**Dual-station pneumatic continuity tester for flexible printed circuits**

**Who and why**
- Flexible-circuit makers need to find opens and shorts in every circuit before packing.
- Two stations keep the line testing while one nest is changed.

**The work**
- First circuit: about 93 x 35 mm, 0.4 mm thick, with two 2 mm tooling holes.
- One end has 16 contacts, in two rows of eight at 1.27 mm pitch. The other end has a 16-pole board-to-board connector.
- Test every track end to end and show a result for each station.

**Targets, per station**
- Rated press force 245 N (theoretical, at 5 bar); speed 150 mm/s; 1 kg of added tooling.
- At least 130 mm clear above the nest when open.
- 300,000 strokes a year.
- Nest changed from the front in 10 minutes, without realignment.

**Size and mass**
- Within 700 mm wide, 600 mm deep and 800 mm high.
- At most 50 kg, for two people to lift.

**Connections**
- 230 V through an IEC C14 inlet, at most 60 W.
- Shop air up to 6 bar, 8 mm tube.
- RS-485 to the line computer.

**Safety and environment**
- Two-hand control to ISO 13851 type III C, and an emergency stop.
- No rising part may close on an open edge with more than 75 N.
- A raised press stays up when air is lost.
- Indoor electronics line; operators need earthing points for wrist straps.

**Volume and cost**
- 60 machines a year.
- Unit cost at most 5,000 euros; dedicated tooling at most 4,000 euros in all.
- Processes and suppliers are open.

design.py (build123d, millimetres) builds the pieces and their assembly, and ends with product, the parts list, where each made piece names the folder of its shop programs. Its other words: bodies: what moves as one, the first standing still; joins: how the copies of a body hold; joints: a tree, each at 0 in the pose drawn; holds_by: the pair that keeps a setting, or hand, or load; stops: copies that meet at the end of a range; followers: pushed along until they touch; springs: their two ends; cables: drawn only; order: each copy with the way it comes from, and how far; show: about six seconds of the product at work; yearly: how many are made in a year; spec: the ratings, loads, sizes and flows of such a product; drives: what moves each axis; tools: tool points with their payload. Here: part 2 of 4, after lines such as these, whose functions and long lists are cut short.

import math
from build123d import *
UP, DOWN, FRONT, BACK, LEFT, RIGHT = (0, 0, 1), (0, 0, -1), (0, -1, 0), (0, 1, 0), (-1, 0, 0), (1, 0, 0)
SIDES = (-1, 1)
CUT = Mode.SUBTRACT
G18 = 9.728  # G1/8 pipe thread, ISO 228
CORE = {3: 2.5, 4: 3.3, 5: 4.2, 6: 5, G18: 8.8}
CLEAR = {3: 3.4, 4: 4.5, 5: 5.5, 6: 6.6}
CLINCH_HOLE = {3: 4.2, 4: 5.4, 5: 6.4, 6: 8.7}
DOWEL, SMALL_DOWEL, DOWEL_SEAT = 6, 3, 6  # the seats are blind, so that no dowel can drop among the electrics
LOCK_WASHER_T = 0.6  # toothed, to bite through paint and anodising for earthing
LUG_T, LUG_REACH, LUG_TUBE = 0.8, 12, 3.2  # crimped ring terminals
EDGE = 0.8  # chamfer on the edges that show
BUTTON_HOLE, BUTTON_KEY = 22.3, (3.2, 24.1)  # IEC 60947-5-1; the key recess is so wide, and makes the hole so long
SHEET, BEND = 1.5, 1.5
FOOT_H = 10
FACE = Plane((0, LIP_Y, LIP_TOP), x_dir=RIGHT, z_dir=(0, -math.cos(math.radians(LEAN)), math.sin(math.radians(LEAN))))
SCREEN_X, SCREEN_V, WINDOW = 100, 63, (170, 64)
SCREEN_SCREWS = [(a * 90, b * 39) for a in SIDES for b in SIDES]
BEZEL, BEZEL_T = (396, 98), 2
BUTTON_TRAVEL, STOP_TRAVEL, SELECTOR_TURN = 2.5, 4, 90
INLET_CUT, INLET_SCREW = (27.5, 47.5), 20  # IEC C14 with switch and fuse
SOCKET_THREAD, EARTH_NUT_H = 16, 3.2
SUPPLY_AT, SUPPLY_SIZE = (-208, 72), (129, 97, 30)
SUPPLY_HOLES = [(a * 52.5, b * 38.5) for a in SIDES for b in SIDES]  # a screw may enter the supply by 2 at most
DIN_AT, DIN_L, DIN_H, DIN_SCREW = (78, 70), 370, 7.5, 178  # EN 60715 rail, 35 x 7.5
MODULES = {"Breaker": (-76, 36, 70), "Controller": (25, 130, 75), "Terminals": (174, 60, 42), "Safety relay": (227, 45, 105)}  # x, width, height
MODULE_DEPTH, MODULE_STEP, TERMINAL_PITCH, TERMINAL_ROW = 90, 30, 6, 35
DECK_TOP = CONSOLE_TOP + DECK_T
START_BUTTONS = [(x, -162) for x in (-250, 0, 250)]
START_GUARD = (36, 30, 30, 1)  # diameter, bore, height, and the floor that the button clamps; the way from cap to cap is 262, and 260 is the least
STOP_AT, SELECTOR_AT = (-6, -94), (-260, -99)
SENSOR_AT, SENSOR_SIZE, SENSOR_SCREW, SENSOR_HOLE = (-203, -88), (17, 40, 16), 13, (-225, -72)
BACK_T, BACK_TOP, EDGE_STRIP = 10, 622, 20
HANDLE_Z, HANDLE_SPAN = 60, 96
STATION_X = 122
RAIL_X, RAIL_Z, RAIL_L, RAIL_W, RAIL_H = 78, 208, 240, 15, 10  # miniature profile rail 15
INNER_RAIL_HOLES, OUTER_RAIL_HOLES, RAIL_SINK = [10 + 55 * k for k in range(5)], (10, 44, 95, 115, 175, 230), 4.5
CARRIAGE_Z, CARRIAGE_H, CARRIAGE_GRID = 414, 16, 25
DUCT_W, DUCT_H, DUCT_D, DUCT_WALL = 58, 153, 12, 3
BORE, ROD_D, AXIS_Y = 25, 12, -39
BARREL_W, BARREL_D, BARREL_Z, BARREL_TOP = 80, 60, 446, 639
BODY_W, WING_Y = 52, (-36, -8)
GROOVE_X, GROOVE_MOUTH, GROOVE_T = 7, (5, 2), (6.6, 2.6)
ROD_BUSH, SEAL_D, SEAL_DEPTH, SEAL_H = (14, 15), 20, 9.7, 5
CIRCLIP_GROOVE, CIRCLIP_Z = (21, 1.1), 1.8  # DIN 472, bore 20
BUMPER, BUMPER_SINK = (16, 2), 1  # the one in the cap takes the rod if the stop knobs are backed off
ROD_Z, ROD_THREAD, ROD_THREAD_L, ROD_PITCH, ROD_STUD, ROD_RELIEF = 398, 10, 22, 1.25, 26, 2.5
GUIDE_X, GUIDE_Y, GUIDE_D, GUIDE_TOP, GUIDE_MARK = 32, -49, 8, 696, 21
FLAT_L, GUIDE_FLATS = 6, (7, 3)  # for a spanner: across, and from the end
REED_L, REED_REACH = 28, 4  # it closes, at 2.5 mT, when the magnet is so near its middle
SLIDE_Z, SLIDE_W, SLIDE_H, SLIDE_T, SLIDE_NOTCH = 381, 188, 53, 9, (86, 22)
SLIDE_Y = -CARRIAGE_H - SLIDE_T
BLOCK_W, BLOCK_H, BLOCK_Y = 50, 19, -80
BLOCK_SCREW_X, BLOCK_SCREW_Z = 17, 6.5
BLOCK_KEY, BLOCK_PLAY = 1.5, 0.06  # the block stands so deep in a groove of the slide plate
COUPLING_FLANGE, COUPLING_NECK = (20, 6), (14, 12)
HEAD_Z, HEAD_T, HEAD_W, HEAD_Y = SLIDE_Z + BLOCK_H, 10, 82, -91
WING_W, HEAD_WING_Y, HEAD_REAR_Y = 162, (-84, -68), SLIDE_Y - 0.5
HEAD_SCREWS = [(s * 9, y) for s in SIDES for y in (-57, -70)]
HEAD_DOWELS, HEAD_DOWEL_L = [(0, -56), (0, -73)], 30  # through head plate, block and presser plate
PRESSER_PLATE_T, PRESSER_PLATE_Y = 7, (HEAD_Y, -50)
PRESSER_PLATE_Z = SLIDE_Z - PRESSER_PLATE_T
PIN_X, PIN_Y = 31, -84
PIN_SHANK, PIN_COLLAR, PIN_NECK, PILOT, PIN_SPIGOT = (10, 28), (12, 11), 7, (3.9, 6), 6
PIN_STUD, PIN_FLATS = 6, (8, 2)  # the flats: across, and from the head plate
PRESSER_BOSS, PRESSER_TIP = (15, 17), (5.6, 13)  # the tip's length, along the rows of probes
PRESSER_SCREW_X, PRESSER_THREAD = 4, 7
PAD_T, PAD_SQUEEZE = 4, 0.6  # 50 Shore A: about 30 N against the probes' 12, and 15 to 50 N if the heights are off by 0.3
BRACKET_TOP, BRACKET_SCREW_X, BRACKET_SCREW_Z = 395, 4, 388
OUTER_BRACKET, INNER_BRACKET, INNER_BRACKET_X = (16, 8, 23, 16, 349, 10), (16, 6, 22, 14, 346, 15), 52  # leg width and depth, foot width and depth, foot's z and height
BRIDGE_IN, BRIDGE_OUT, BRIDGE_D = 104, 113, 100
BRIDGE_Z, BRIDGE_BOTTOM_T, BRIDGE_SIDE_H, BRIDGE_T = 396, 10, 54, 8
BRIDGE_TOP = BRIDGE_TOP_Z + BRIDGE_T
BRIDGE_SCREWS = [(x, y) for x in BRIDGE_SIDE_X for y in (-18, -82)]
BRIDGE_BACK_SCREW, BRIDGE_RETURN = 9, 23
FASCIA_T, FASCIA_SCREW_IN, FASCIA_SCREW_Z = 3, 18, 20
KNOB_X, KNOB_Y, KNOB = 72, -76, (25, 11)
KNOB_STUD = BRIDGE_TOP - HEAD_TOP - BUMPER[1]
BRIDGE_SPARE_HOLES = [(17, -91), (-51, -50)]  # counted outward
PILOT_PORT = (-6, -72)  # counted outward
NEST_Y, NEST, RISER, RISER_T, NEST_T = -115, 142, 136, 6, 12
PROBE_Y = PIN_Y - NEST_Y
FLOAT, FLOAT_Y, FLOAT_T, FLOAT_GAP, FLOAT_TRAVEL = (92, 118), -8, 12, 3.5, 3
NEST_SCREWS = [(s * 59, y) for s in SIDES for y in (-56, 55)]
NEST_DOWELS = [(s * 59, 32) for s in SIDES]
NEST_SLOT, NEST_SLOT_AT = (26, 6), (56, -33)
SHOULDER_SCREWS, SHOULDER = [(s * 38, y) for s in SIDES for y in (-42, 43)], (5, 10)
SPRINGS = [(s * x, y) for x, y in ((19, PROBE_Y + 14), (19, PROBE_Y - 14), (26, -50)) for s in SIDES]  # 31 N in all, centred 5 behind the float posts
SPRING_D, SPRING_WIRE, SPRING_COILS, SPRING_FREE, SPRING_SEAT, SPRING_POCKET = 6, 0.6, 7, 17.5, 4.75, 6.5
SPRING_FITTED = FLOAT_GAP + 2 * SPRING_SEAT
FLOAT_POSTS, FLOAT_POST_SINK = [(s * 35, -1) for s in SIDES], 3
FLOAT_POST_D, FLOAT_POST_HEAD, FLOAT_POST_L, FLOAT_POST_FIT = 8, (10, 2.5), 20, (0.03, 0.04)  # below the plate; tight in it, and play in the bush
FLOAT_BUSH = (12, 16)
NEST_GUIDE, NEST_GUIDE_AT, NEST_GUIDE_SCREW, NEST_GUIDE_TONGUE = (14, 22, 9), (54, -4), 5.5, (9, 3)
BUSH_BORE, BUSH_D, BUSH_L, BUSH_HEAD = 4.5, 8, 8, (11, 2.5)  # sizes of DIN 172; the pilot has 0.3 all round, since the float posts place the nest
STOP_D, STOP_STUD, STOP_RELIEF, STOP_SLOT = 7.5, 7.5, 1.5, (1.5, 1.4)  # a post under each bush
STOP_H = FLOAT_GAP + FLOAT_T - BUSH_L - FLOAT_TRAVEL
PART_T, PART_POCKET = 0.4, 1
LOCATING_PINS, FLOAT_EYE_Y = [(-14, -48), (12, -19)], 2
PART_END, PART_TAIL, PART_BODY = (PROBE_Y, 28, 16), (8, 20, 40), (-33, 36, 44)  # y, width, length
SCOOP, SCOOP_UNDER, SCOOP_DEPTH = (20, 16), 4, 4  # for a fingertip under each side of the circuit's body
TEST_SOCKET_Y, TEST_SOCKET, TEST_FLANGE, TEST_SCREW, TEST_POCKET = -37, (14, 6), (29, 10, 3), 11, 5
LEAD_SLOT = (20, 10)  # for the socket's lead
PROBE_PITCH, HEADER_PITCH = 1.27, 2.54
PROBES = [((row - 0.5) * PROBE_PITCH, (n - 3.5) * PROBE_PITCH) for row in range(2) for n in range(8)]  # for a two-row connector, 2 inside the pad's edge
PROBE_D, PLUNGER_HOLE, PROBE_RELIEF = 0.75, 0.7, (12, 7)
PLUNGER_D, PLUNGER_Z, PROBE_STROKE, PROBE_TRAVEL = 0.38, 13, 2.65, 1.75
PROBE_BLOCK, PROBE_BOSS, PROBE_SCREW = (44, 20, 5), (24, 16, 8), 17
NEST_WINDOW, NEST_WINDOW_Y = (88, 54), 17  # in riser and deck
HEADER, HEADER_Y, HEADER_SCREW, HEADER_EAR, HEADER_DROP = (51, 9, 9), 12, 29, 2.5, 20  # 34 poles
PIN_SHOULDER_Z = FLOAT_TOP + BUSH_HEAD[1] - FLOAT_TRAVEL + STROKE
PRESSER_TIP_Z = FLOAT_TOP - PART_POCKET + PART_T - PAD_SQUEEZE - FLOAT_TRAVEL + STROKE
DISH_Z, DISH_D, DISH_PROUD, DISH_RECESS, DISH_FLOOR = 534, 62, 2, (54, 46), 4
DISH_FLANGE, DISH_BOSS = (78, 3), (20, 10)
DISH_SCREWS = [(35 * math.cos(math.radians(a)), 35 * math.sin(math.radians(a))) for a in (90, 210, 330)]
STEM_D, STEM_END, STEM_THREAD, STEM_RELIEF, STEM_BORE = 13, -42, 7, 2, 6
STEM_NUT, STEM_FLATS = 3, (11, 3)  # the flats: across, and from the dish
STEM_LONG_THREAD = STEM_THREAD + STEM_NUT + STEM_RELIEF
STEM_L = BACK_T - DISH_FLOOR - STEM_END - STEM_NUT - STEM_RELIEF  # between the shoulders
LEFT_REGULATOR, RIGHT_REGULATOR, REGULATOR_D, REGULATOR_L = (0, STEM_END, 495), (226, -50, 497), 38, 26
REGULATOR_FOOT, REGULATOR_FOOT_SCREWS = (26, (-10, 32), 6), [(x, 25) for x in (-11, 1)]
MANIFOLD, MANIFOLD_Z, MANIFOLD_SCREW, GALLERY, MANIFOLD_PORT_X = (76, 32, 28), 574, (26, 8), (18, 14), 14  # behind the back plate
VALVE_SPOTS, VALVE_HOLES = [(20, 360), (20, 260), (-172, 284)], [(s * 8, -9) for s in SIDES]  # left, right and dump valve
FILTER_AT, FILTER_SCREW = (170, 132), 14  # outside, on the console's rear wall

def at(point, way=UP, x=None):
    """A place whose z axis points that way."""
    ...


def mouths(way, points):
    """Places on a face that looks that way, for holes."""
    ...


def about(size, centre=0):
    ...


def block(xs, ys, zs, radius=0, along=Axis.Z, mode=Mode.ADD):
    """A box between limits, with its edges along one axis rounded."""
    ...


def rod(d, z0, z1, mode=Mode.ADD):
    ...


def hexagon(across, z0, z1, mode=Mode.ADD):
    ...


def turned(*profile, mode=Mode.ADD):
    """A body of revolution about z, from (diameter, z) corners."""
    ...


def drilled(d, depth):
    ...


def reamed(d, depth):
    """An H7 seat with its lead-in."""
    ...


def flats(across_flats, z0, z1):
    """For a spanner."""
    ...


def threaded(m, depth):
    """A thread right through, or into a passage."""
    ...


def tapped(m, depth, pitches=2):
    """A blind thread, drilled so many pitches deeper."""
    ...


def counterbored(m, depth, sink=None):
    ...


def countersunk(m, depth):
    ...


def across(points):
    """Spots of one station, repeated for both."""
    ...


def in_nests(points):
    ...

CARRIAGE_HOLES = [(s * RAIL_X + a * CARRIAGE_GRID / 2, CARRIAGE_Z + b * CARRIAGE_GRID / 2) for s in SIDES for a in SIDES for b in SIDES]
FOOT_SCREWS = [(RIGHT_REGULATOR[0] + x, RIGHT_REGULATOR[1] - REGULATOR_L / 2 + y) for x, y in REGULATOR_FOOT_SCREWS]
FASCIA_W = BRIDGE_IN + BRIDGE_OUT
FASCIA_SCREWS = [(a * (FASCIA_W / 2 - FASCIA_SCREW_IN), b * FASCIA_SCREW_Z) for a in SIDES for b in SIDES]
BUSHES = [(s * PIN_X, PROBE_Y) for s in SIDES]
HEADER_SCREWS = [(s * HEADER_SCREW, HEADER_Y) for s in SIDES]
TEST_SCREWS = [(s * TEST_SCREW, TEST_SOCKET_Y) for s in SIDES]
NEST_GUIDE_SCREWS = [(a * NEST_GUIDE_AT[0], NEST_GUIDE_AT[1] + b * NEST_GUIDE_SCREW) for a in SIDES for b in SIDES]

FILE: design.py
# ---------------------------------------------------------------- head

def make_slide_plate():
    def face(spots):
        return mouths(FRONT, [(x, -SLIDE_T, z - SLIDE_Z) for x, z in spots])

    with BuildPart() as plate:
        block(about(SLIDE_W), (-SLIDE_T, 0), (0, SLIDE_H))
        block(about(SLIDE_NOTCH[0]), (-SLIDE_T, 0), about(2 * SLIDE_NOTCH[1], SLIDE_H), 6, Axis.Y, CUT)
        block(about(BLOCK_W + BLOCK_PLAY), (-SLIDE_T, BLOCK_KEY - SLIDE_T), (0, SLIDE_H), mode=CUT)
        with face(CARRIAGE_HOLES):
            drilled(CLEAR[3], SLIDE_T)
        with face([(s * BLOCK_SCREW_X, SLIDE_Z + BLOCK_SCREW_Z) for s in SIDES]):
            threaded(5, SLIDE_T)
        with face([(s * x + a * BRACKET_SCREW_X, BRACKET_SCREW_Z) for s in SIDES for x in (RAIL_X, INNER_BRACKET_X) for a in SIDES]):  # for either station
            threaded(3, SLIDE_T)
    return plate.part


def make_head_block():
    with BuildPart() as arm:
        block(about(BLOCK_W), (BLOCK_Y, SLIDE_Y + BLOCK_KEY), (0, BLOCK_H))
        with mouths(UP, [(0, AXIS_Y, BLOCK_H)]):
            drilled(COUPLING_FLANGE[0] + 2, COUPLING_FLANGE[1] + 0.1)  # the coupling floats in here
            drilled(7.5, BLOCK_H)  # a key holds it from below while the rod is set
        with mouths(UP, [(x, y, BLOCK_H) for x, y in HEAD_SCREWS]):
            drilled(CLEAR[4], BLOCK_H)
        with mouths(FRONT, [(s * BLOCK_SCREW_X, BLOCK_Y, BLOCK_SCREW_Z) for s in SIDES]):
            counterbored(5, SLIDE_Y + BLOCK_KEY - BLOCK_Y, 4)
        with mouths(UP, [(x, y, BLOCK_H) for x, y in HEAD_DOWELS]):
            reamed(SMALL_DOWEL, BLOCK_H)
    return arm.part


def make_head_plate():
    with BuildPart() as plate:
        with BuildSketch() as plan:
            with Locations((0, (HEAD_Y + HEAD_REAR_Y) / 2)):
                Rectangle(HEAD_W, HEAD_REAR_Y - HEAD_Y)
            with Locations((0, sum(HEAD_WING_Y) / 2)):
                Rectangle(WING_W, HEAD_WING_Y[1] - HEAD_WING_Y[0])
            fillet([v for v in plan.vertices() if abs(v.X) < WING_W / 2 and HEAD_Y < v.Y < HEAD_REAR_Y], 6)
        extrude(amount=HEAD_T)
        for hole, size, spots in ((drilled, COUPLING_NECK[0] + 2, [(0, AXIS_Y)]), (threaded, 4, HEAD_SCREWS), (reamed, PIN_SPIGOT, [(s * PIN_X, PIN_Y) for s in SIDES]),
                                  (drilled, CLEAR[4], [(s * GUIDE_X, GUIDE_Y) for s in SIDES]), (reamed, SMALL_DOWEL, HEAD_DOWELS)):
            with mouths(DOWN, [(x, y, 0) for x, y in spots]):
                hole(size, HEAD_T)
    return plate.part


def make_presser_plate():
    with BuildPart() as plate:
        block(about(BLOCK_W), PRESSER_PLATE_Y, (0, PRESSER_PLATE_T))
        with mouths(UP, [(x, y, PRESSER_PLATE_T) for x, y in HEAD_SCREWS]):
            drilled(CLEAR[4], PRESSER_PLATE_T)
        with mouths(UP, [(x, y, PRESSER_PLATE_T) for x, y in HEAD_DOWELS]):
            reamed(SMALL_DOWEL, PRESSER_PLATE_T)
        with mouths(UP, [(s * PRESSER_SCREW_X, PIN_Y, PRESSER_PLATE_T) for s in SIDES]):
            countersunk(3, PRESSER_PLATE_T)
    return plate.part


def make_presser():
    """A boss with a flat tip, which carries the pad; two screws keep the tip along the rows of probes."""
    (d, boss), (width, length), tip = PRESSER_BOSS, PRESSER_TIP, PRESSER_TIP_Z + PAD_T - PRESSER_PLATE_Z
    with BuildPart() as presser:
        turned((0, 0), (d - 0.6, 0), (d, -0.3), (d, 0.5 - boss), (d - 1, -boss), (length, -boss), (length, tip), (0, tip))
        for s in SIDES:
            block((s * width / 2, s * d), about(d), (tip, -boss), mode=CUT)
        with mouths(UP, [(s * PRESSER_SCREW_X, 0, 0) for s in SIDES]):
            tapped(3, PRESSER_THREAD)
    return presser.part


def make_presser_pad():
    """Insulating, mineral-filled rubber. It clamps the circuit's contact end over the probes."""
    width, length = PRESSER_TIP
    with BuildPart() as pad:
        with BuildSketch():
            Circle(length / 2)
            Rectangle(width, length, mode=Mode.INTERSECT)
        extrude(amount=PAD_T)
    return pad.part


def make_guide_pin():
    """The pilot enters a bush of the nest top, and the shoulder behind it pushes the nest down."""
    (shank, shank_l), (collar, collar_l), pilot = PIN_SHANK, PIN_COLLAR, PILOT[0]
    shoulder, spigot = PIN_SHOULDER_Z - HEAD_Z, PIN_SPIGOT - 0.03
    tip, neck, top = shoulder - PILOT[1], -shank_l - collar_l, HEAD_T + PIN_STUD
    with BuildPart() as pin:
        turned((0, top), (3.8, top), (5, top - 0.6), (5, HEAD_T - 0.5), (3.8, HEAD_T - 0.5), (3.8, HEAD_T - 2.5), (5, HEAD_T - 2.5), (spigot, HEAD_T - 3), (spigot, 0),
               (shank, 0), (shank, -shank_l), (collar, -shank_l), (collar, neck + 1), (collar - 2, neck), (PIN_NECK + 1, neck), (PIN_NECK, neck - 0.5), (PIN_NECK, shoulder + 0.3), (PIN_NECK - 0.6, shoulder),
               (pilot, shoulder), (pilot, tip + 1.5), (2, tip), (0, tip))
        flats(PIN_FLATS[0], -PIN_FLATS[1] - FLAT_L, -PIN_FLATS[1])
    return pin.part


def make_bracket(sizes, window):
    """A leg with a wider foot that hangs from the slide plate; it carries no load."""
    leg_w, leg_d, foot_w, foot_d, foot_z, foot_h = sizes
    with BuildPart() as bracket:
        block(about(leg_w), (-leg_d, 0), (0, BRACKET_TOP - foot_z))
        block(about(foot_w), (-foot_d, 0), (0, foot_h))
        fillet([e for e in bracket.edges().filter_by(Axis.Y) if abs(abs(e.center().X) - leg_w / 2) < 0.01 and abs(e.center().Z - foot_h) < 0.01], 2.8)
        if window:
            block(about(foot_w - 5), (-foot_d, 3 - foot_d), (2, foot_h - 5), 2.5, Axis.Y, CUT)
        with mouths(BACK, [(s * BRACKET_SCREW_X, 0, BRACKET_SCREW_Z - foot_z) for s in SIDES]):
            drilled(CLEAR[3], leg_d)
    return bracket.part


def make_outer_bracket():
    return make_bracket(OUTER_BRACKET, False)


def make_inner_bracket():
    return make_bracket(INNER_BRACKET, True)


# ---------------------------------------------------------------- bridge box

def make_bridge_top(side):
    with BuildPart() as top:
        block((-BRIDGE_IN, BRIDGE_OUT), (-BRIDGE_D, 0), (0, BRIDGE_T), 1.5)
        chamfer(top.edges().group_by(Axis.Z)[-1], EDGE)
        with BuildSketch() as notch:  # round the barrel and its guide rods
            for width, depth in ((BARREL_W + 2, 1 - WING_Y[0]), (2 * GUIDE_X + GUIDE_D + 3, GUIDE_D / 2 + 2 - GUIDE_Y), (BODY_W + 3, BARREL_D + 1.5)):
                RectangleRounded(width, 2 * depth, 2.8)
        extrude(amount=BRIDGE_T, mode=CUT)
        with mouths(UP, [(x, y, BRIDGE_T) for x, y in BRIDGE_SCREWS]):
            countersunk(3, BRIDGE_T)
        with mouths(UP, [(s * KNOB_X, KNOB_Y, BRIDGE_T) for s in SIDES]):
            threaded(6, BRIDGE_T)
        with mouths(UP, [(*PILOT_PORT, BRIDGE_T)]):
            threaded(5, BRIDGE_T)
        with mouths(UP, [(x, y, BRIDGE_T) for x, y in BRIDGE_SPARE_HOLES]):
            drilled(CORE[3], BRIDGE_T)
        if side > 0:
            with mouths(UP, [(x - STATION_X, y, BRIDGE_T) for x, y in FOOT_SCREWS]):
                threaded(3, BRIDGE_T)
        else:
            mirror(about=Plane.YZ, mode=Mode.REPLACE)
    return top.part


def make_left_bridge_top():
    return make_bridge_top(-1)


def make_right_bridge_top():
    return make_bridge_top(1)


def make_bridge_bottom():
    """A frame that the head passes through; turned over, it serves the left station."""
    with BuildPart() as bottom:
        with BuildSketch() as plan:
            with Locations(((BRIDGE_OUT - BRIDGE_IN) / 2, -BRIDGE_D / 2)):
                Rectangle(FASCIA_W, BRIDGE_D)
            for width, depth in ((SLIDE_W + 3, 3 - HEAD_WING_Y[0]), (HEAD_W + 18, 1.5 - HEAD_Y)):
                Rectangle(width, 2 * depth, mode=CUT)
            fillet(plan.vertices(), 1.5)
        extrude(amount=BRIDGE_BOTTOM_T)
        with mouths(DOWN, [(x, y, 0) for x, y in BRIDGE_SCREWS]):
            drilled(CLEAR[3], BRIDGE_BOTTOM_T)
    return bottom.part


def make_bridge_side():
    """From the middle of its outer face's rear edge; the return at the front carries the fascia."""
    front, half = FASCIA_T - BRIDGE_D, BRIDGE_SIDE_H / 2
    with BuildPart() as side:
        block((0, BRIDGE_T), (front, 0), (-half, half))
        block((0, BRIDGE_RETURN), (front, front + BRIDGE_T), (-half, half))
        for way, z in ((UP, half), (DOWN, -half)):
            with mouths(way, [(BRIDGE_T / 2, y, z) for x, y in BRIDGE_SCREWS[:2]]):
                tapped(3, 9)
        with mouths(BACK, [(BRIDGE_T / 2, 0, s * BRIDGE_BACK_SCREW) for s in SIDES]):
            tapped(4, 11)
        with mouths(FRONT, [(FASCIA_SCREW_IN, front, s * FASCIA_SCREW_Z) for s in SIDES]):
            threaded(3, BRIDGE_T)
    return side.part


def make_bridge_fascia():
    with BuildPart() as fascia:
        with BuildSketch():
            Rectangle(FASCIA_W, BRIDGE_SIDE_H - 0.6)
            with Locations(*FASCIA_SCREWS):
                Circle(CLEAR[3] / 2, mode=CUT)
        extrude(amount=FASCIA_T)
    return fascia.part


# ---------------------------------------------------------------- nest

def make_nest_riser():
    with BuildPart() as riser:
        with BuildSketch():
            RectangleRounded(RISER, RISER, 5)
            with Locations(*NEST_SCREWS, *NEST_DOWELS):
                Circle(CLEAR[6] / 2, mode=CUT)
            with Locations((0, NEST_WINDOW_Y)):
                RectangleRounded(*NEST_WINDOW, 3, mode=CUT)
            with Locations((0, TEST_SOCKET_Y - LEAD_SLOT[1])):
                RectangleRounded(LEAD_SLOT[0], NEST_WINDOW[1], 3, align=(Align.CENTER, Align.MIN), mode=CUT)
        extrude(amount=RISER_T)
    return riser.part


def make_nest_base():
    floor = NEST_T - FLOAT_GAP
    with BuildPart() as base:
        block(about(NEST), about(NEST), (0, NEST_T), 7)
        chamfer(base.edges().group_by(Axis.Z)[-1], EDGE)
        block(about(FLOAT[0] + 1), about(FLOAT[1] + 1, FLOAT_Y), (floor, NEST_T), 3.5, mode=CUT)
        block(about(PROBE_BOSS[0] + 0.1), about(PROBE_BOSS[1] + 0.1, PROBE_Y), (0, floor), 3.5, mode=CUT)
        block(about(LEAD_SLOT[0]), about(LEAD_SLOT[1], TEST_SOCKET_Y), (0, floor), 3.5, mode=CUT)
        with BuildSketch(Plane.XY.offset(NEST_T)):
            with Locations(*[(s * NEST_SLOT_AT[0], NEST_SLOT_AT[1]) for s in SIDES]):
                SlotOverall(*NEST_SLOT, rotation=90)
        extrude(amount=-2, mode=CUT)
        with mouths(UP, [(x, y, NEST_T) for x, y in NEST_SCREWS]):
            counterbored(5, NEST_T)
        for m, spots in ((4, SHOULDER_SCREWS + BUSHES), (3, NEST_GUIDE_SCREWS + HEADER_SCREWS + [(s * PROBE_SCREW, PROBE_Y) for s in SIDES])):
            with mouths(UP, [(x, y, NEST_T) for x, y in spots]):
                threaded(m, NEST_T)
        for d, spots in ((DOWEL, NEST_DOWELS), (FLOAT_BUSH[0], FLOAT_POSTS)):
            with mouths(DOWN, [(x, y, 0) for x, y in spots]):
                reamed(d, NEST_T)
        with mouths(UP, [(x, y, floor) for x, y in SPRINGS]):
            drilled(SPRING_POCKET, SPRING_SEAT)
    return base.part


def make_nest_top():
    """The floating plate that takes the circuit. Laminate grows with warmth as the aluminium under it does."""
    with BuildPart() as top:
        block(about(FLOAT[0]), about(FLOAT[1], FLOAT_Y), (0, FLOAT_T), 3)
        chamfer(top.edges().group_by(Axis.Z)[-1], EDGE)
        with BuildSketch(Plane.XY.offset(FLOAT_T)) as pocket:
            for y, width, length in (PART_END, PART_TAIL, PART_BODY):
                with Locations((0, y)):
                    Rectangle(width, length)
            fillet(pocket.vertices(), 1.9)
        extrude(amount=-PART_POCKET, mode=CUT)
        with BuildSketch(Plane.XY.offset(FLOAT_T)):
            with Locations(*[(s * ((PART_BODY[1] + SCOOP[0]) / 2 - SCOOP_UNDER), PART_BODY[0]) for s in SIDES]):
                SlotOverall(*SCOOP)
        extrude(amount=-SCOOP_DEPTH, mode=CUT)
        block(about(PROBE_BOSS[0] + 2), about(PROBE_BOSS[1] + 1, PROBE_Y), (0, FLOAT_T - 4), 3.5, mode=CUT)
        block(about(TEST_FLANGE[0] + 2), about(TEST_FLANGE[1] + 1, TEST_SOCKET_Y), (0, TEST_POCKET), 3.5, mode=CUT)
        block(about(TEST_SOCKET[0] + 0.1), about(TEST_SOCKET[1] + 0.1, TEST_SOCKET_Y), (0, FLOAT_T), 2, mode=CUT)
        with mouths(UP, [(x, y, FLOAT_T) for x, y in TEST_SCREWS]):
            threaded(3, FLOAT_T)
        with mouths(UP, [(x, y, FLOAT_T) for x, y in SHOULDER_SCREWS]):  # they only keep the plate down
            drilled(SHOULDER[0] + 1, FLOAT_T)
            drilled(10, FLOAT_T + FLOAT_GAP - SHOULDER[1])
        with mouths(UP, [(x, y, FLOAT_T) for x, y in BUSHES]):
            reamed(BUSH_D, FLOAT_T)
        with mouths(UP, [(x, y, FLOAT_T) for x, y in FLOAT_POSTS]):
            drilled(FLOAT_POST_D, FLOAT_T)
            drilled(FLOAT_POST_HEAD[0] + 0.5, FLOAT_POST_SINK)
        with mouths(UP, [(x, y, FLOAT_T - PART_POCKET) for x, y in LOCATING_PINS]):
            reamed(2, FLOAT_T)
        for d, depth, spots in ((PLUNGER_HOLE, FLOAT_T, [(x, PROBE_Y + y) for x, y in PROBES]), (16, 4, [(0, FLOAT_EYE_Y)]), (6, FLOAT_T, [(0, FLOAT_EYE_Y)])):
            with mouths(UP, [(x, y, FLOAT_T) for x, y in spots]):
                drilled(d, depth)
        with mouths(DOWN, [(x, y, 0) for x, y in SPRINGS]):
            drilled(SPRING_POCKET, SPRING_SEAT)
    return top.part


def make_float_post():
    """Pressed into the nest top, whose underside is z = 0; it runs in a long bush, which keeps the top level."""
    (head, head_h), seat = FLOAT_POST_HEAD, FLOAT_T - FLOAT_POST_SINK
    tight, free = FLOAT_POST_D + FLOAT_POST_FIT[0], FLOAT_POST_D - FLOAT_POST_FIT[1]
    with BuildPart() as post:
        turned((0, -FLOAT_POST_L), (free - 1, -FLOAT_POST_L), (free, 0.5 - FLOAT_POST_L), (free, 0), (tight, 0.5), (tight, seat), (head, seat), (head, seat + head_h - 0.4), (head - 0.8, seat + head_h), (0, seat + head_h))
    return post.part


def make_stop_post():
    """The alignment bush lands on it, which sets how far the probes are pressed."""
    with BuildPart() as post:
        turned((0, -STOP_STUD), (3, -STOP_STUD), (4, 0.5 - STOP_STUD), (4, -STOP_RELIEF), (3, -STOP_RELIEF), (3, 0), (STOP_D, 0), (STOP_D, STOP_H - 0.4), (STOP_D - 0.8, STOP_H), (0, STOP_H))
        block(about(STOP_D), about(STOP_SLOT[0]), (STOP_H - STOP_SLOT[1], STOP_H), mode=CUT)  # for a screwdriver
    return post.part


def make_nest_guide():
    width, length, height = NEST_GUIDE
    with BuildPart() as guide:
        block(about(width), about(length), (0, height))
        block((0, width / 2 + NEST_GUIDE_TONGUE[0]), about(length), (0, NEST_GUIDE_TONGUE[1]))
        with mouths(UP, [(0, s * NEST_GUIDE_SCREW, height) for s in SIDES]):
            counterbored(3, height)
    return guide.part


def make_probe_block():
    with BuildPart() as holder:
        block(about(PROBE_BLOCK[0]), about(PROBE_BLOCK[1]), (-PROBE_BLOCK[2], 0), 2)
        block(about(PROBE_BOSS[0]), about(PROBE_BOSS[1]), (0, PROBE_BOSS[2]), 3.5)
        with mouths(UP, [(x, y, PROBE_BOSS[2]) for x, y in PROBES]):
            drilled(PROBE_D, PROBE_BOSS[2] + PROBE_BLOCK[2])
        with mouths(DOWN, [(0, 0, -PROBE_BLOCK[2])]):
            drilled(*PROBE_RELIEF)
        with mouths(UP, [(s * PROBE_SCREW, 0, 0) for s in SIDES]):
            drilled(CLEAR[3], PROBE_BLOCK[2])
    return holder.part


def make_float_spring():
    """The room that the fitted coil takes."""
    with BuildPart() as spring:
        rod(SPRING_D, 0, SPRING_FITTED)
        rod(SPRING_D - 2 * SPRING_WIRE, 0, SPRING_FITTED, CUT)
    return spring.part


# ---------------------------------------------------------------- air parts that the shop makes

def make_port_dish():
    """Carries the left regulator's air through the back plate; z = 0 lies on the plate's rear face."""
    rim, (flange, flange_t), (boss, boss_h) = BACK_T + DISH_PROUD, DISH_FLANGE, DISH_BOSS
    with BuildPart() as dish:
        turned((G18, DISH_FLOOR), (DISH_RECESS[1], DISH_FLOOR), (DISH_RECESS[0], rim), (DISH_D - 2, rim), (DISH_D, rim - 1), (DISH_D, 0), (flange, 0), (flange, -flange_t),
               (boss, -flange_t), (boss, -boss_h), (G18, -boss_h))
        with mouths(UP, [(x, y, 0) for x, y in DISH_SCREWS]):
            drilled(CLEAR[3], flange_t)
    return dish.part


def make_regulator_stem():
    """The longer thread takes a locknut, which holds the elbow pointing down."""
    def end(length):
        return [(STEM_BORE, -length), (root, -length), (G18, 0.7 - length), (G18, -STEM_RELIEF), (root, -STEM_RELIEF), (root, 0), (STEM_D, 0)]

    root = G18 - 1.4
    with BuildPart() as stem:
        turned(*end(STEM_THREAD), *[(d, STEM_L - z) for d, z in reversed(end(STEM_LONG_THREAD))])
        flats(STEM_FLATS[0], STEM_FLATS[1], STEM_FLATS[1] + FLAT_L)
    return stem.part


def make_regulator_foot():
    """From the screw that draws the regulator down on it."""
    width, ends, height = REGULATOR_FOOT
    edge = STATION_X + BRIDGE_OUT - RIGHT_REGULATOR[0]
    with BuildPart() as foot:
        block((edge - width, edge), ends, (0, height), 1.5)
        with mouths(DOWN, [(0, 0, 0)]):
            countersunk(5, height)
        with mouths(UP, [(x, y, height) for x, y in REGULATOR_FOOT_SCREWS]):
            counterbored(3, height)
    return foot.part


def make_air_manifold():
    width, depth, height = MANIFOLD
    with BuildPart() as manifold:
        block(about(width), (0, depth), (0, height))
        for way, x in ((LEFT, -width / 2), (RIGHT, width / 2)):
            with mouths(way, [(x, *GALLERY)]):
                threaded(G18, 8)
                drilled(CORE[G18], width / 2)
        with mouths(BACK, [(s * MANIFOLD_PORT_X, depth, GALLERY[1]) for s in SIDES]):
            threaded(G18, 8)
            drilled(CORE[G18], depth - GALLERY[0])
        with mouths(FRONT, [(s * MANIFOLD_SCREW[0], 0, MANIFOLD_SCREW[1]) for s in SIDES]):
            tapped(4, 11.5)
    return manifold.part


# ---------------------------------------------------------------- bought: fasteners, bearings, seals

def shank(m, length):
    turned((0, 0), (m, 0), (m, 0.12 * m - length), (0.77 * m, -length), (0, -length))


def make_cap_screw(m, length):  # ISO 4762
    head, key = {3: (5.5, 2.5), 4: (7, 3), 5: (8.5, 4)}[m]
    with BuildPart() as screw:
        shank(m, length)
        turned((0, 0), (head, 0), (head, 0.9 * m), (0.9 * head, m), (0, m))
        hexagon(key, 0.45 * m, m, CUT)
    return screw.part


def make_button_screw(m, length):  # ISO 7380
    head, key = {3: (5.7, 2), 4: (7.6, 2.5), 5: (9.5, 3)}[m]
    with BuildPart() as screw:
        with BuildSketch(Plane.XZ):
            with BuildLine():
                Polyline((0.2 * head, 0.55 * m), (0, 0.55 * m), (0, 0), (head / 2, 0), (head / 2, 0.08 * m))
                RadiusArc((0.2 * head, 0.55 * m), (head / 2, 0.08 * m), 0.6 * head)
            make_face()
        revolve(axis=Axis.Z)
        shank(m, length)
        hexagon(key, 0.2 * m, m, CUT)
    return screw.part


def make_flat_screw(m, length):  # ISO 10642
    with BuildPart() as screw:
        shank(m, length)
        turned((0, 0), (2.24 * m, 0), (m, -0.62 * m), (0, -0.62 * m))
        hexagon({3: 2, 4: 2.5, 5: 3}[m], -0.44 * m, 0, CUT)
    return screw.part


def make_set_screw(m, length):  # ISO 4026
    with BuildPart() as screw:
        shank(m, length)
        hexagon(m / 2, -1.5, 0, CUT)
    return screw.part


def make_clinch_stud(m, length):
    with BuildPart() as stud:
        turned((0, 0), (m, 0), (m, length - 0.12 * m), (0.77 * m, length), (0, length))
    return stud.part


def make_nut(m, across_flats, height):
    with BuildPart() as nut:
        hexagon(across_flats, 0, height)
        turned((m, 0), (across_flats, 0), (1.16 * across_flats, 0.05 * across_flats), (1.16 * across_flats, height - 0.05 * across_flats), (across_flats, height), (m, height), mode=Mode.INTERSECT)
    return nut.part


def make_lock_washer(m):  # DIN 6798 A
    with BuildPart() as washer:
        turned((m + 0.3, 0), (2 * m, 0), (2 * m, LOCK_WASHER_T), (m + 0.3, LOCK_WASHER_T))
        with PolarLocations(m, 10):
            block(about(1.8), about(0.5), (0, LOCK_WASHER_T), mode=CUT)
    return washer.part

def make_lug(m):  # DIN 46234; the wire leaves along x
    with BuildPart() as lug:
        rod(2 * m, 0, LUG_T)
        block((0, LUG_REACH - 4), about(LUG_TUBE), (0, LUG_T))
        with Locations(at((LUG_REACH, 0, LUG_TUBE / 2 + 0.1), RIGHT)):
            rod(LUG_TUBE, -5, 0)
            drilled(2.4, 3)
        rod(m + 0.3, 0, LUG_T, CUT)
    return lug.part


def make_clinch_nut(m):
    d, height = {3: (6.3, 1.5), 4: (7.9, 2), 5: (8.7, 2), 6: (11, 4)}[m]
    with BuildPart() as nut:
        turned((m, -0.9), (CLINCH_HOLE[m], -0.9), (CLINCH_HOLE[m], 0), (d, 0), (d, height), (m, height))
    return nut.part


def make_sleeve(bore, d, length):
    with BuildPart() as sleeve:
        turned((bore, 0), (d, 0), (d, length), (bore, length))
    return sleeve.part


def make_dowel(d, length):  # ISO 2338
    with BuildPart() as pin:
        turned((0, 0), (0.8 * d, 0), (d, 0.1 * d), (d, length - 0.1 * d), (0.8 * d, length), (0, length))
    return pin.part


def make_o_ring(bore, cord):
    with BuildPart() as ring:
        Torus((bore + cord) / 2, cord / 2)
    return ring.part


def make_shoulder_screw():
    d, length = SHOULDER
    with BuildPart() as screw:
        turned((0, -8), (3.2, -8), (4, -7.6), (4, -2), (3, -2), (3, 0), (d, 0), (d, length), (9, length), (9, length + 3.6), (8.2, length + 4), (0, length + 4))
        hexagon(2.5, length + 2, length + 4, CUT)
    return screw.part


def make_foot():
    with BuildPart() as foot:
        turned((0, -FOOT_H), (26, -FOOT_H), (30, 0), (6, 0), (6, 12), (0, 12))
    return foot.part


def make_door_handle():
    with BuildPart() as handle:
        block(about(HANDLE_SPAN + 10), about(10), (0, 32), 4)
        block(about(HANDLE_SPAN - 10), about(10), (-10, 24), 6, Axis.Y, CUT)
        with mouths(DOWN, [(s * HANDLE_SPAN / 2, 0, 0) for s in SIDES]):
            drilled(4, 10)
    return handle.part


def rail_bar(z0, z1, play=0.0, mode=Mode.ADD):
    w, waist, h = RAIL_W / 2 + play, RAIL_W / 2 - 1.2 + play, RAIL_H
    half = [(w, 0), (w, -0.45 * h), (waist, -0.58 * h), (waist, -0.68 * h), (w, -0.8 * h), (w, -0.95 * h - play), (w - 0.5, -h - play)]
    with BuildPart(mode=Mode.PRIVATE) as bar:
        with BuildSketch(Plane.XY.offset(z0)):
            Polygon(*[(-x, y) for x, y in half], *half[::-1], align=None)
        extrude(amount=z1 - z0, dir=UP)
    add(bar.part, mode=mode)


def make_rail(holes):
    with BuildPart() as rail:
        rail_bar(0, RAIL_L)
        with mouths(FRONT, [(0, -RAIL_H, z) for z in holes]):
            drilled(3.5, RAIL_H)
            drilled(6, RAIL_SINK)
    return rail.part


def make_carriage():
    with BuildPart() as carriage:
        block(about(32), (-CARRIAGE_H, -4), about(43.4))
        block(about(31), (0.6 - CARRIAGE_H, -4), about(58.8))  # end caps with wipers
        rail_bar(-30, 30, 0.05, CUT)
        with mouths(FRONT, [(x - RAIL_X, -CARRIAGE_H, z - CARRIAGE_Z) for x, z in CARRIAGE_HOLES[4:]]):
            drilled(3, 4)
    return carriage.part


def make_rod_seal():
    with BuildPart() as seal:
        turned((ROD_D + 0.4, 0), (SEAL_D - 0.4, 0), (SEAL_D + 0.6, 4), (SEAL_D - 1, SEAL_H), (17.6, SEAL_H), (16, 2.7), (14.4, SEAL_H), (ROD_D + 1, SEAL_H), (ROD_D - 0.6, 4))
    return seal.part


def make_circlip():
    with BuildPart() as clip:
        with BuildSketch():
            Circle(CIRCLIP_GROOVE[0] / 2)
            Circle(CIRCLIP_GROOVE[0] / 2 - 2.3, mode=CUT)
            Rectangle(5, SEAL_D, align=(Align.CENTER, Align.MAX), mode=CUT)
        extrude(amount=1)
    return clip.part


def make_piston_band(groove, d):
    """A split ring that fills a groove of the piston."""
    with BuildPart() as band:
        add(make_sleeve(groove[2], d, groove[1] - 0.1))
        block(about(1), (0, d), (0, groove[1]), mode=CUT)
    return band.part


def make_bumper():
    with BuildPart() as bumper:
        rod(BUMPER[0], 0, BUMPER[1])
    return bumper.part


def make_coupling():
    with BuildPart() as coupling:
        rod(COUPLING_FLANGE[0], -COUPLING_FLANGE[1], 0)
        rod(COUPLING_NECK[0], 0, COUPLING_NECK[1])
        rod(ROD_THREAD, -3, COUPLING_NECK[1], CUT)
        with mouths(DOWN, [(0, 0, -COUPLING_FLANGE[1])]):
            hexagon(6, -2.5, 0, CUT)
    return coupling.part


def make_stop_knob():
    """Its stud meets a pad on the head, and is set level with its fellow; the stroke is fixed. z = 0 lies on the bridge."""
    d, height = KNOB
    with BuildPart() as knob:
        turned((0, -KNOB_STUD), (6, -KNOB_STUD), (6, 0.5), (d, 0.5), (d, height - 0.7), (d - 2.4, height + 0.5), (d - 8, height + 0.5), (d - 9, height), (0, height))
    return knob.part


def ribs(d, count, z0, z1):
    """Serrations that bite into a plastic seat."""
    with PolarLocations(d / 2 - 0.11, count):
        rod(0.3, z0, z1)


def make_alignment_bush():
    with BuildPart() as bush:
        turned((BUSH_BORE, -BUSH_L), (BUSH_D - 0.6, -BUSH_L), (BUSH_D, 1 - BUSH_L), (BUSH_D, 0), (BUSH_HEAD[0], 0), BUSH_HEAD, (BUSH_BORE + 0.4, BUSH_HEAD[1]), (BUSH_BORE, BUSH_HEAD[1] - 0.2))
        ribs(BUSH_D, 18, -4, 0)
    return bush.part


def make_locating_pin():
    """Its nose gathers a circuit that is laid 0.8 aside; z = 0 lies on the pocket's floor."""
    with BuildPart() as pin:
        turned((0, -8), (1.6, -8), (2, -7.8), (2, 0.5), (1.5, 1.3), (0.5, 2), (0, 2))
        ribs(2, 3, -7.5, -3)
    return pin.part


def make_test_socket():
    """Takes the plug on the circuit's body, with 8 N; z = 0 lies on the nest top's underside."""
    (width, depth, thickness), top = TEST_FLANGE, FLOAT_T - PART_POCKET
    with BuildPart() as socket:
        block(about(width), about(depth), (TEST_POCKET - thickness, TEST_POCKET), 3)
        block(about(TEST_SOCKET[0]), about(TEST_SOCKET[1]), (0, top), 2)
        block(about(10), about(3.4), (top - 1.5, top), mode=CUT)
        block(about(8), about(1.2), (top - 1.5, top - 0.2))
        with mouths(UP, [(x, 0, TEST_POCKET) for x, y in TEST_SCREWS]):
            drilled(CLEAR[3], thickness)
    return socket.part


def make_nest_header():
    """All of a nest's wires end on its pins, and one plug goes in from below."""
    length, width, height = HEADER
    with BuildPart() as header:
        block(about(2 * HEADER_SCREW + 8), about(width), (-HEADER_EAR, 0), 2)
        block(about(length), about(width), (-height, 0))
        block(about(length - 2.4), about(width - 2.4), (-height, -HEADER_EAR), mode=CUT)
        block(about(4.5), (0, width), (-height, -HEADER_EAR), mode=CUT)  # the key, to the rear: pin 1 lies at the left, as on the board
        with GridLocations(HEADER_PITCH, HEADER_PITCH, 17, 2):
            block(about(0.6), about(0.6), (1 - height, 4))
        with mouths(UP, [(x, 0, 0) for x, y in HEADER_SCREWS]):
            drilled(CLEAR[3], HEADER_EAR)
    return header.part


def make_probe():
    """A spring probe's barrel in its collared receptacle; z = 0 lies on the nest base's underside."""
    seat, tube = PROBE_BOSS[2], PROBE_D - 0.04
    with BuildPart() as probe:
        turned((0, -10), (0.45, -10), (0.45, -4), (tube, -4), (tube, seat), (0.9, seat), (0.9, seat + 0.5), (tube, seat + 0.5), (tube, 16.5), (0, 16.5))
        rod(PLUNGER_D + 0.04, PLUNGER_Z, 16.5, CUT)
        rod(PLUNGER_D + 0.2, PLUNGER_Z - PROBE_STROKE, PLUNGER_Z + 1, CUT)
    return probe.part


def make_probe_plunger():
    """Its tip waits below the circuit."""
    tip, head = NEST_T + FLOAT_T - PART_POCKET - FLOAT_TRAVEL + PROBE_TRAVEL, PLUNGER_D + 0.16
    with BuildPart() as plunger:
        turned((0, PLUNGER_Z), (head, PLUNGER_Z), (head, PLUNGER_Z + 1), (PLUNGER_D, PLUNGER_Z + 1), (PLUNGER_D, tip - 0.3), (0, tip))
    return plunger.part


# ---------------------------------------------------------------- bought: air parts

def push_in(tube, z0, z1, d=None):
    """The socket of a push-in fitting with its release collar, along z."""
    d = d or tube + 5
    rod(d, z0, z1 - 2)
    rod(tube + 2, z1 - 2, z1 - 1)
    rod(d - 0.5, z1 - 1, z1)
    rod(tube + 0.2, z1 - 8, z1, CUT)


def screwed_end(thread):
    length, across_flats = (3.8, 8) if thread == 5 else (6, 13)
    rod(thread, -length, 0)
    hexagon(across_flats, 0, 4)


def make_fitting(thread, tube, height=16, d=None):
    with BuildPart() as fitting:
        screwed_end(thread)
        push_in(tube, 4, height, d)
        rod(2.5 if thread == 5 else 4, -6, height, CUT)
    return fitting.part


def make_branch_fitting():
    with BuildPart() as fitting:
        screwed_end(G18)
        block(about(10), about(17), (4, 12), 4)
        with Locations(*[(0, s * 4.3) for s in SIDES]):
            push_in(4, 12, 24, 8)
            rod(2.5, 7, 24, CUT)
        block(about(2.5), about(11), (6, 9), mode=CUT)
        rod(4, -6, 8, CUT)
    return fitting.part


def make_elbow():
    with BuildPart() as elbow:
        screwed_end(5)
        rod(8, 4, 9)
        with Locations(at((0, 0, 9), RIGHT)):
            Sphere(4.2)
            push_in(4, 0, 12, 8)
            rod(2.5, 0, 12, CUT)
        rod(2.5, -4, 9, CUT)
    return elbow.part


def make_silencer():
    with BuildPart() as silencer:
        screwed_end(G18)
        turned((0, 4), (11, 4), (8, 18), (0, 18))
    return silencer.part


def make_port_plug():
    with BuildPart() as plug:
        screwed_end(G18)
    return plug.part


def spoke(angle, x=0, z=0):
    """A place whose z points outward in the xy plane."""
    return at((x, 0, z), (math.cos(math.radians(angle)), math.sin(math.radians(angle)), 0), UP)


THROTTLE_X, THROTTLE_Z, THROTTLE_PORT = 11, 8, 11
THROTTLE_ANGLES = {-1: (-40, -90), 1: (-40,)}


def make_throttle(side):
    """A dual flow control: the knob meters the air in, a screw under its cap meters it out."""
    with BuildPart() as throttle:
        screwed_end(5)
        rod(7, 4, 12)
        block((0, THROTTLE_X), about(6), (4.5, 11.5))
        with Locations((THROTTLE_X, 0, 0)):
            rod(10, 3, 13)
            turned((0, 13), (17, 13), (17, 19), (15, 20), (0, 20))
        for angle in THROTTLE_ANGLES[side]:
            with Locations(spoke(angle, THROTTLE_X, THROTTLE_Z)):
                rod(6.5, 0, THROTTLE_PORT)
                rod(4.2, THROTTLE_PORT - 5, THROTTLE_PORT, CUT)
                rod(2.5, 0, THROTTLE_PORT, CUT)
        rod(2.5, -4, THROTTLE_Z, CUT)
        block((-1, THROTTLE_X), about(2), about(2, THROTTLE_Z), mode=CUT)
    return throttle.part


CHECK_L, CHECK_PILOT = 30, spoke(180, 0, 11)


def make_check_valve():
    with BuildPart() as valve:
        screwed_end(5)
        rod(13, 4, 18)
        push_in(4, 18, CHECK_L)
        rod(2.5, -4, CHECK_L, CUT)
        with Locations(CHECK_PILOT):
            push_in(4, 4, 15, 8)
    return valve.part


RETURN_PORT, RETURN_REACH = spoke(-90, 0, 12), 20


def make_return_valve():
    """A banjo that swivels on its hollow screw."""
    with BuildPart() as valve:
        screwed_end(G18)
        turned((0, 4), (15, 4), (15, 22), (9, 23), (9, 26), (0, 26))
        with Locations(RETURN_PORT):
            push_in(4, 0, RETURN_REACH)
            rod(2.5, 0, RETURN_REACH, CUT)
        rod(4, -6, 14, CUT)
    return valve.part


REGULATOR_PORTS = {-1: [spoke(140, 0, 10)], 1: [spoke(128, 0, 7), spoke(78, 0, 18), spoke(180, 0, 21)]}
REGULATOR_PORT, REGULATOR_BOSS = 26, 22
REGULATOR_NECK = RIGHT_REGULATOR[2] - BRIDGE_TOP - REGULATOR_FOOT[2]


def make_regulator(side):
    """The left one hangs by its inlet, the right one is drawn down on its foot by a screw."""
    boss, bore, reach = (14, G18, REGULATOR_BOSS) if side < 0 else (9, 5, REGULATOR_NECK)
    with BuildPart() as regulator:
        turned((0, 0), (REGULATOR_D - 4, 0), (REGULATOR_D, 2), (REGULATOR_D, 12), (REGULATOR_D - 3, 13), (REGULATOR_D, 14), (REGULATOR_D, REGULATOR_L - 4), (REGULATOR_D + 4, REGULATOR_L - 3), (REGULATOR_D + 4, REGULATOR_L), (0, REGULATOR_L))
        with Locations(*REGULATOR_PORTS[side]):
            push_in(4, 10, REGULATOR_PORT, 7.5)
        with Locations(spoke(-90 * side, 0, REGULATOR_L / 2)):
            rod(boss, 10, reach)
            rod(bore, 10, reach, CUT)
    return regulator.part


def make_regulator_knob():
    with BuildPart() as knob:
        turned((0, 0), (44, 0), (46, 2), (46, 11), (42, 14), (34, 14), (31, 11), (19, 11), (17, 12.5), (6, 12.5), (5, 11.5), (0, 11.5))
        with PolarLocations(30.5, 6, 15):
            rod(18, 0, 14, CUT)
    return knob.part


STEM_TAP = spoke(128, 0, REGULATOR_L / 2)


def make_stem_elbow():
    drop = DISH_Z - LEFT_REGULATOR[2] - REGULATOR_BOSS
    with BuildPart() as elbow:
        rod(14, 0, REGULATOR_L / 2)
        with Locations(spoke(-90, 0, REGULATOR_L / 2)):
            Sphere(7.2)
            rod(13, 0, drop)
            rod(G18, drop, drop + 6)
        with Locations(STEM_TAP):
            rod(6.5, 0, 11)
            rod(4.2, 6, 11, CUT)
        rod(G18, 0, STEM_THREAD + 1, CUT)
        rod(5, 0, REGULATOR_L / 2, CUT)
        with Locations(spoke(-90, 0, REGULATOR_L / 2)):
            rod(4, 0, drop + 6, CUT)
    return elbow.part


VALVE_W, VALVE_TALL = 18, 27
VALVE_PORTS = {name: at((x, s * VALVE_TALL / 2, VALVE_W / 2), (0, s, 0)) for name, x, s in (("A", 9.5, 1), ("B", -9.5, 1), ("P", 0, -1), ("R", -16, -1), ("S", 16, -1))}
VALVE_GLAND = at((76, 27.5, VALVE_W / 2), RIGHT)


def make_valve():
    with BuildPart() as valve:
        block(about(60), about(VALVE_TALL), (0, VALVE_W), 1, Axis.X)
        block((-35, 42), about(VALVE_TALL - 1), (0.3, VALVE_W - 0.3), 1, Axis.X)
        with Locations(*VALVE_PORTS.values()):
            drilled(G18, 8)
        with mouths(UP, [(x, y, VALVE_W) for x, y in VALVE_HOLES]):
            drilled(3.3, VALVE_W)
    return valve.part


def make_valve_coil():
    with BuildPart() as coil:
        block((42, 68), (-13.5, 12.5), (0.2, VALVE_W - 0.2))
        block((43, 68), (12.5, 38.5), (1, VALVE_W - 1), 1)
        with Locations(VALVE_GLAND):
            rod(13, -8, 0)
            drilled(5, 5)
    return coil.part


FILTER_PORTS = [at((s * 20, -30, 32), (s, 0, 0)) for s in SIDES]


def make_filter():
    """Filter-regulator with bowl, gauge and bracket; y is up."""
    with BuildPart() as unit:
        block(about(40), (-45, 8), (0, 2))
        block(about(40), (-48, -12), (2, 52), 4, Axis.Y)
        with Locations(at((0, -30, 32), BACK)):
            turned((0, -75), (10, -75), (10, -65), (30, -58), (34, -18), (0, -18))
            turned((0, 18), (30, 18), (28, 55), (0, 55))
        with Locations((0, -30, 52)):
            rod(12, 0, 6)
            rod(40, 6, 24)
        with Locations(*FILTER_PORTS):
            drilled(G18, 8)
        with mouths(UP, [(s * FILTER_SCREW, 0, 2) for s in SIDES]):
            drilled(CLEAR[4], 2)
        block(about(40), (-12, 30), (2, 17), mode=CUT)
    return unit.part


def make_pressure_switch():
    with BuildPart() as switch:
        screwed_end(G18)
        rod(20, 4, 38)
        rod(5, 34, 38, CUT)
    return switch.part


def make_shut_off():  # its lever is drawn fixed
    with BuildPart() as valve:
        screwed_end(G18)
        hexagon(20, 4, 24)
        push_in(8, 24, 38)
        rod(4, -6, 38, CUT)
        block(about(6), (9, 16), (11, 17))
        block((-3, 28), (16, 19), (9, 19), 2, Axis.Y)
    return valve.part


def make_air_bulkhead():
    with BuildPart() as union:
        hexagon(19, 0, 4)
        push_in(6, 4, 12)
        rod(SOCKET_THREAD, -10, 0)
        with Locations(at((0, 0, 0), DOWN)):
            push_in(6, 10, 20)
        rod(4, -20, 12, CUT)
    return union.part


# ---------------------------------------------------------------- bought: electrics

BUTTON_BACK = 34


def button_barrel(key=False):
    rod(22, -17, 0)
    if key:
        block(about(BUTTON_KEY[0] - 0.2), (0, BUTTON_KEY[1] - BUTTON_HOLE / 2 - 0.15), (-3, 0), 1.4)
    rod(19, -28, -17)
    with GridLocations(6, 6, 2, 2):
        block(about(2.8), about(0.5), (-BUTTON_BACK, -28))


def make_button(bezel):
    with BuildPart() as body:
        turned((0, 0), (bezel, 0), (bezel, 2.5), (bezel - 3.5, 6), (0, 6))
        button_barrel()
        rod(20.3, 4 - BUTTON_TRAVEL, 6, CUT)
        rod(8.2, -4, 6, CUT)
        rod(12.2, -6 - BUTTON_TRAVEL, -4, CUT)
    return body.part


def make_button_cap():
    with BuildPart() as cap:
        turned((0, -6), (12, -6), (12, -4), (8, -4), (8, 4), (20, 4), (20, 8), (0, 8))
        fillet(cap.edges().sort_by(Axis.Z)[-1], 1.2)
    return cap.part


def make_stop_body():
    with BuildPart() as body:
        turned((0, 0), (38, 0), (38, 2), (34, 4), (27, 4), (26, 9), (0, 9))
        button_barrel(key=True)
        rod(23.3, 9 - STOP_TRAVEL, 9, CUT)
        rod(8.2, -4, 9, CUT)
        rod(12.2, -6 - STOP_TRAVEL, -4, CUT)
    return body.part


def make_stop_neck():
    with BuildPart() as neck:
        turned((0, -6), (12, -6), (12, -4), (8, -4), (8, 9), (23, 9), (23, 11), (17.5, 12), (15, 25), (0, 25))
    return neck.part


def make_stop_mushroom():
    with BuildPart() as mushroom:
        turned((0, 25), (16.5, 25), (17.5, 38), (21, 39), (21, 45), (0, 45))
        fillet(mushroom.edges().sort_by(Axis.Z)[-1], 2.5)
    return mushroom.part


def make_selector():
    with BuildPart() as body:
        turned((0, 0), (33, 0), (33, 1.5), (30, 3), (24, 3), (23, 11), (0, 11))
        button_barrel(key=True)
    return body.part


def make_selector_knob():
    with BuildPart() as knob:
        turned((0, 11), (21, 11), (21, 13), (19, 14), (15, 14), (15, 13.3), (0, 13.3))
    return knob.part


LIT, LIT_X, SCREEN_BACK = (151, 57), -6, 28
SCREEN_POWER_X = -60  # its 24 V plug


def make_screen():
    """z = 0 lies on the console's face; the glass stands in the bezel's window."""
    with BuildPart() as screen:
        block(about(WINDOW[0] - 0.6), about(WINDOW[1] - 0.6), (-SHEET, BEZEL_T - 0.5), 3)
        block(about(192), about(88), (-SHEET - 8, -SHEET), 3)
        block(about(166), about(66), (-SCREEN_BACK, -SHEET - 8), 3)
        block(about(LIT[0], LIT_X), about(LIT[1], -1), (0.5, BEZEL_T), mode=CUT)
        with mouths(UP, [(x, y, -SHEET) for x, y in SCREEN_SCREWS]):
            drilled(4, 8)
    return screen.part


def make_screen_panel():
    with BuildPart() as panel:
        block(about(LIT[0], LIT_X), about(LIT[1], -1), (0.5, BEZEL_T - 0.5))
    return panel.part


def make_reed_switch():
    """Drops into the barrel's groove, where a quarter turn of its cam clamps it; z = 0 is the end with the cam."""
    floor = GROOVE_MOUTH[1] + GROOVE_T[1] - 0.1
    with BuildPart() as switch:
        block(about(GROOVE_T[0] - 0.2), (GROOVE_MOUTH[1], floor), (-6.5, -2))
        block(about(GROOVE_MOUTH[0] - 0.2), (0, floor), (-REED_L, 0))
        block(about(11, -1), (-4, 0), (-8.5, 0), 1.5, Axis.Y)
    return switch.part


def make_photo_sensor():
    width, length, height = SENSOR_SIZE
    with BuildPart() as sensor:
        block(about(width), about(length), (0, height), 1.5)
        block((0, width / 2), (-length / 2, 0), (height - 5, height), mode=CUT)
        with mouths(DOWN, [(0, s * SENSOR_SCREW, 0) for s in SIDES]):
            drilled(3, 9)
    return sensor.part


INSERT_BACK, INSERT_TAG = 6.5, 3.5


def make_channel_insert(size, poles, socket=False):
    """Lamp or socket. Its flange lies behind the duct's wall, and two cheeks stand on the back plate, with the solder tags between them."""
    with BuildPart() as insert:
        block(about(size[0] + 5), about(size[1] + 5), (0, DUCT_D - DUCT_WALL))
        block(about(size[0] - 0.2), about(size[1] - 0.2), (0, DUCT_D + 1), 2.5)
        block(about(size[0] - 1), about(size[1] + 5), (0, INSERT_BACK), mode=CUT)
        with GridLocations(3.81, 1, poles, 1):
            rod(1.2, INSERT_BACK - INSERT_TAG, INSERT_BACK)
            if socket:
                rod(2, DUCT_D - 2, DUCT_D + 1, CUT)
    return insert.part


def make_mains_inlet():  # its rocker and fuse drawer are drawn fixed
    with BuildPart() as inlet:
        with BuildSketch():
            RectangleRounded(31, 51.5, 2)
            SlotOverall(2 * INLET_SCREW + 10, 10)
        extrude(amount=3)
        block(about(INLET_CUT[0] - 0.4), about(INLET_CUT[1] - 0.4), (-24, 0), 2.3)
        block(about(24.6), about(16.6, -13.5), (-13.5, 3), 2, mode=CUT)
        with Locations((-7, -15.5), (7, -15.5), (0, -11.5)):
            block(about(2), about(4), (-13.5, 1.5))
            block(about(0.8), about(4.8), (-32, -24))
        block(about(23), about(7), (3, 4))  # fuse drawer
        block(about(17.6), about(12.6, 14), (3, 6), 1)  # rocker
        with mouths(UP, [(s * INLET_SCREW, 0, 3) for s in SIDES]):
            countersunk(3, 3)
    return inlet.part


def make_data_socket():
    with BuildPart() as socket:
        turned((0, -16), (SOCKET_THREAD, -16), (SOCKET_THREAD, 0), (19, 0), (19, 2), (15, 2), (15, 9), (12, 9), (12, 0), (0, 0))
    return socket.part


SUPPLY_TERMINALS = [(56, -40.75 + 9.5 * k, 19.5) for k in range(7)]  # L, N, earth, 0 V twice, 24 V twice


def make_supply():
    length, width, height = SUPPLY_SIZE
    with BuildPart() as supply:
        block((-length / 2, length / 2 - 17), about(width), (0, height))
        block(about(length), about(width), (0, 17))
        with Locations(*SUPPLY_TERMINALS):
            rod(6.6, -2.5, 0)
        with Locations((-8.5, 0, height)):
            with GridLocations(8, 1, 12, 1):
                block(about(3), about(76), (-1, 0), mode=CUT)
        with mouths(DOWN, [(x, y, 0) for x, y in SUPPLY_HOLES]):
            drilled(3, 3)
    return supply.part


def make_device_rail():
    with BuildPart() as rail:
        block(about(DIN_L), about(27), (0, DIN_H))
        block(about(DIN_L), about(35), (DIN_H - 1, DIN_H))
        block(about(DIN_L), about(25), (1, DIN_H), mode=CUT)
        with mouths(UP, [(s * DIN_SCREW, 0, 1) for s in SIDES]):
            drilled(CLEAR[4], 1)
    return rail.part


def make_module(name):
    """A device that clips on the rail, with a row of screw terminals on each shoulder."""
    width, height = MODULES[name][1:]
    with BuildPart() as module:
        block(about(width), about(MODULE_DEPTH), (0, MODULE_STEP))
        block(about(width), about(MODULE_DEPTH / 2), (0, height), 2, Axis.X)
        block(about(width), about(50), (-4, 0))
        block(about(width), about(35), (-1, 0), mode=CUT)
        block(about(width), about(33.6), (-4, 0), mode=CUT)
        with Locations((0, 0, MODULE_STEP)):
            with GridLocations(TERMINAL_PITCH, 2 * TERMINAL_ROW, int(width / TERMINAL_PITCH) - 1, 2):
                drilled(3.5, 2)
    return module.part


# ---------------------------------------------------------------- places

def on_back(spots, y=0, way=FRONT):
    return [at((x, y, z), way) for x, z in spots]


def on_level(spots, z, way=UP):
    return [at((x, y, z), way) for x, y in spots]


def on_face(spots, lift=0):
    return [FACE.location * Pos(x, v, lift) for x, v in spots]


def upright(spots, z):
    return [Pos(p[0], p[1] if len(p) > 1 else 0, z) for p in spots]


STATIONS = across([(0,)])
AXES = across([(0, AXIS_Y)])
GUIDES = across([(s * GUIDE_X, GUIDE_Y) for s in SIDES])
PINS = across([(s * PIN_X, PIN_Y) for s in SIDES])
KNOBS = across([(s * KNOB_X, KNOB_Y) for s in SIDES])
NESTS = in_nests([(0, 0)])
NEST_Z = DECK_TOP + RISER_T
PROBE_PLACES = upright(in_nests([(x, PROBE_Y + y) for x, y in PROBES]), NEST_Z)
OVER = Rot(0, 180, 0)
START_PLACES = on_level(START_BUTTONS, DECK_TOP + START_GUARD[3])
STOP_PLACE, SELECTOR_PLACE = on_level([STOP_AT, SELECTOR_AT], DECK_TOP)
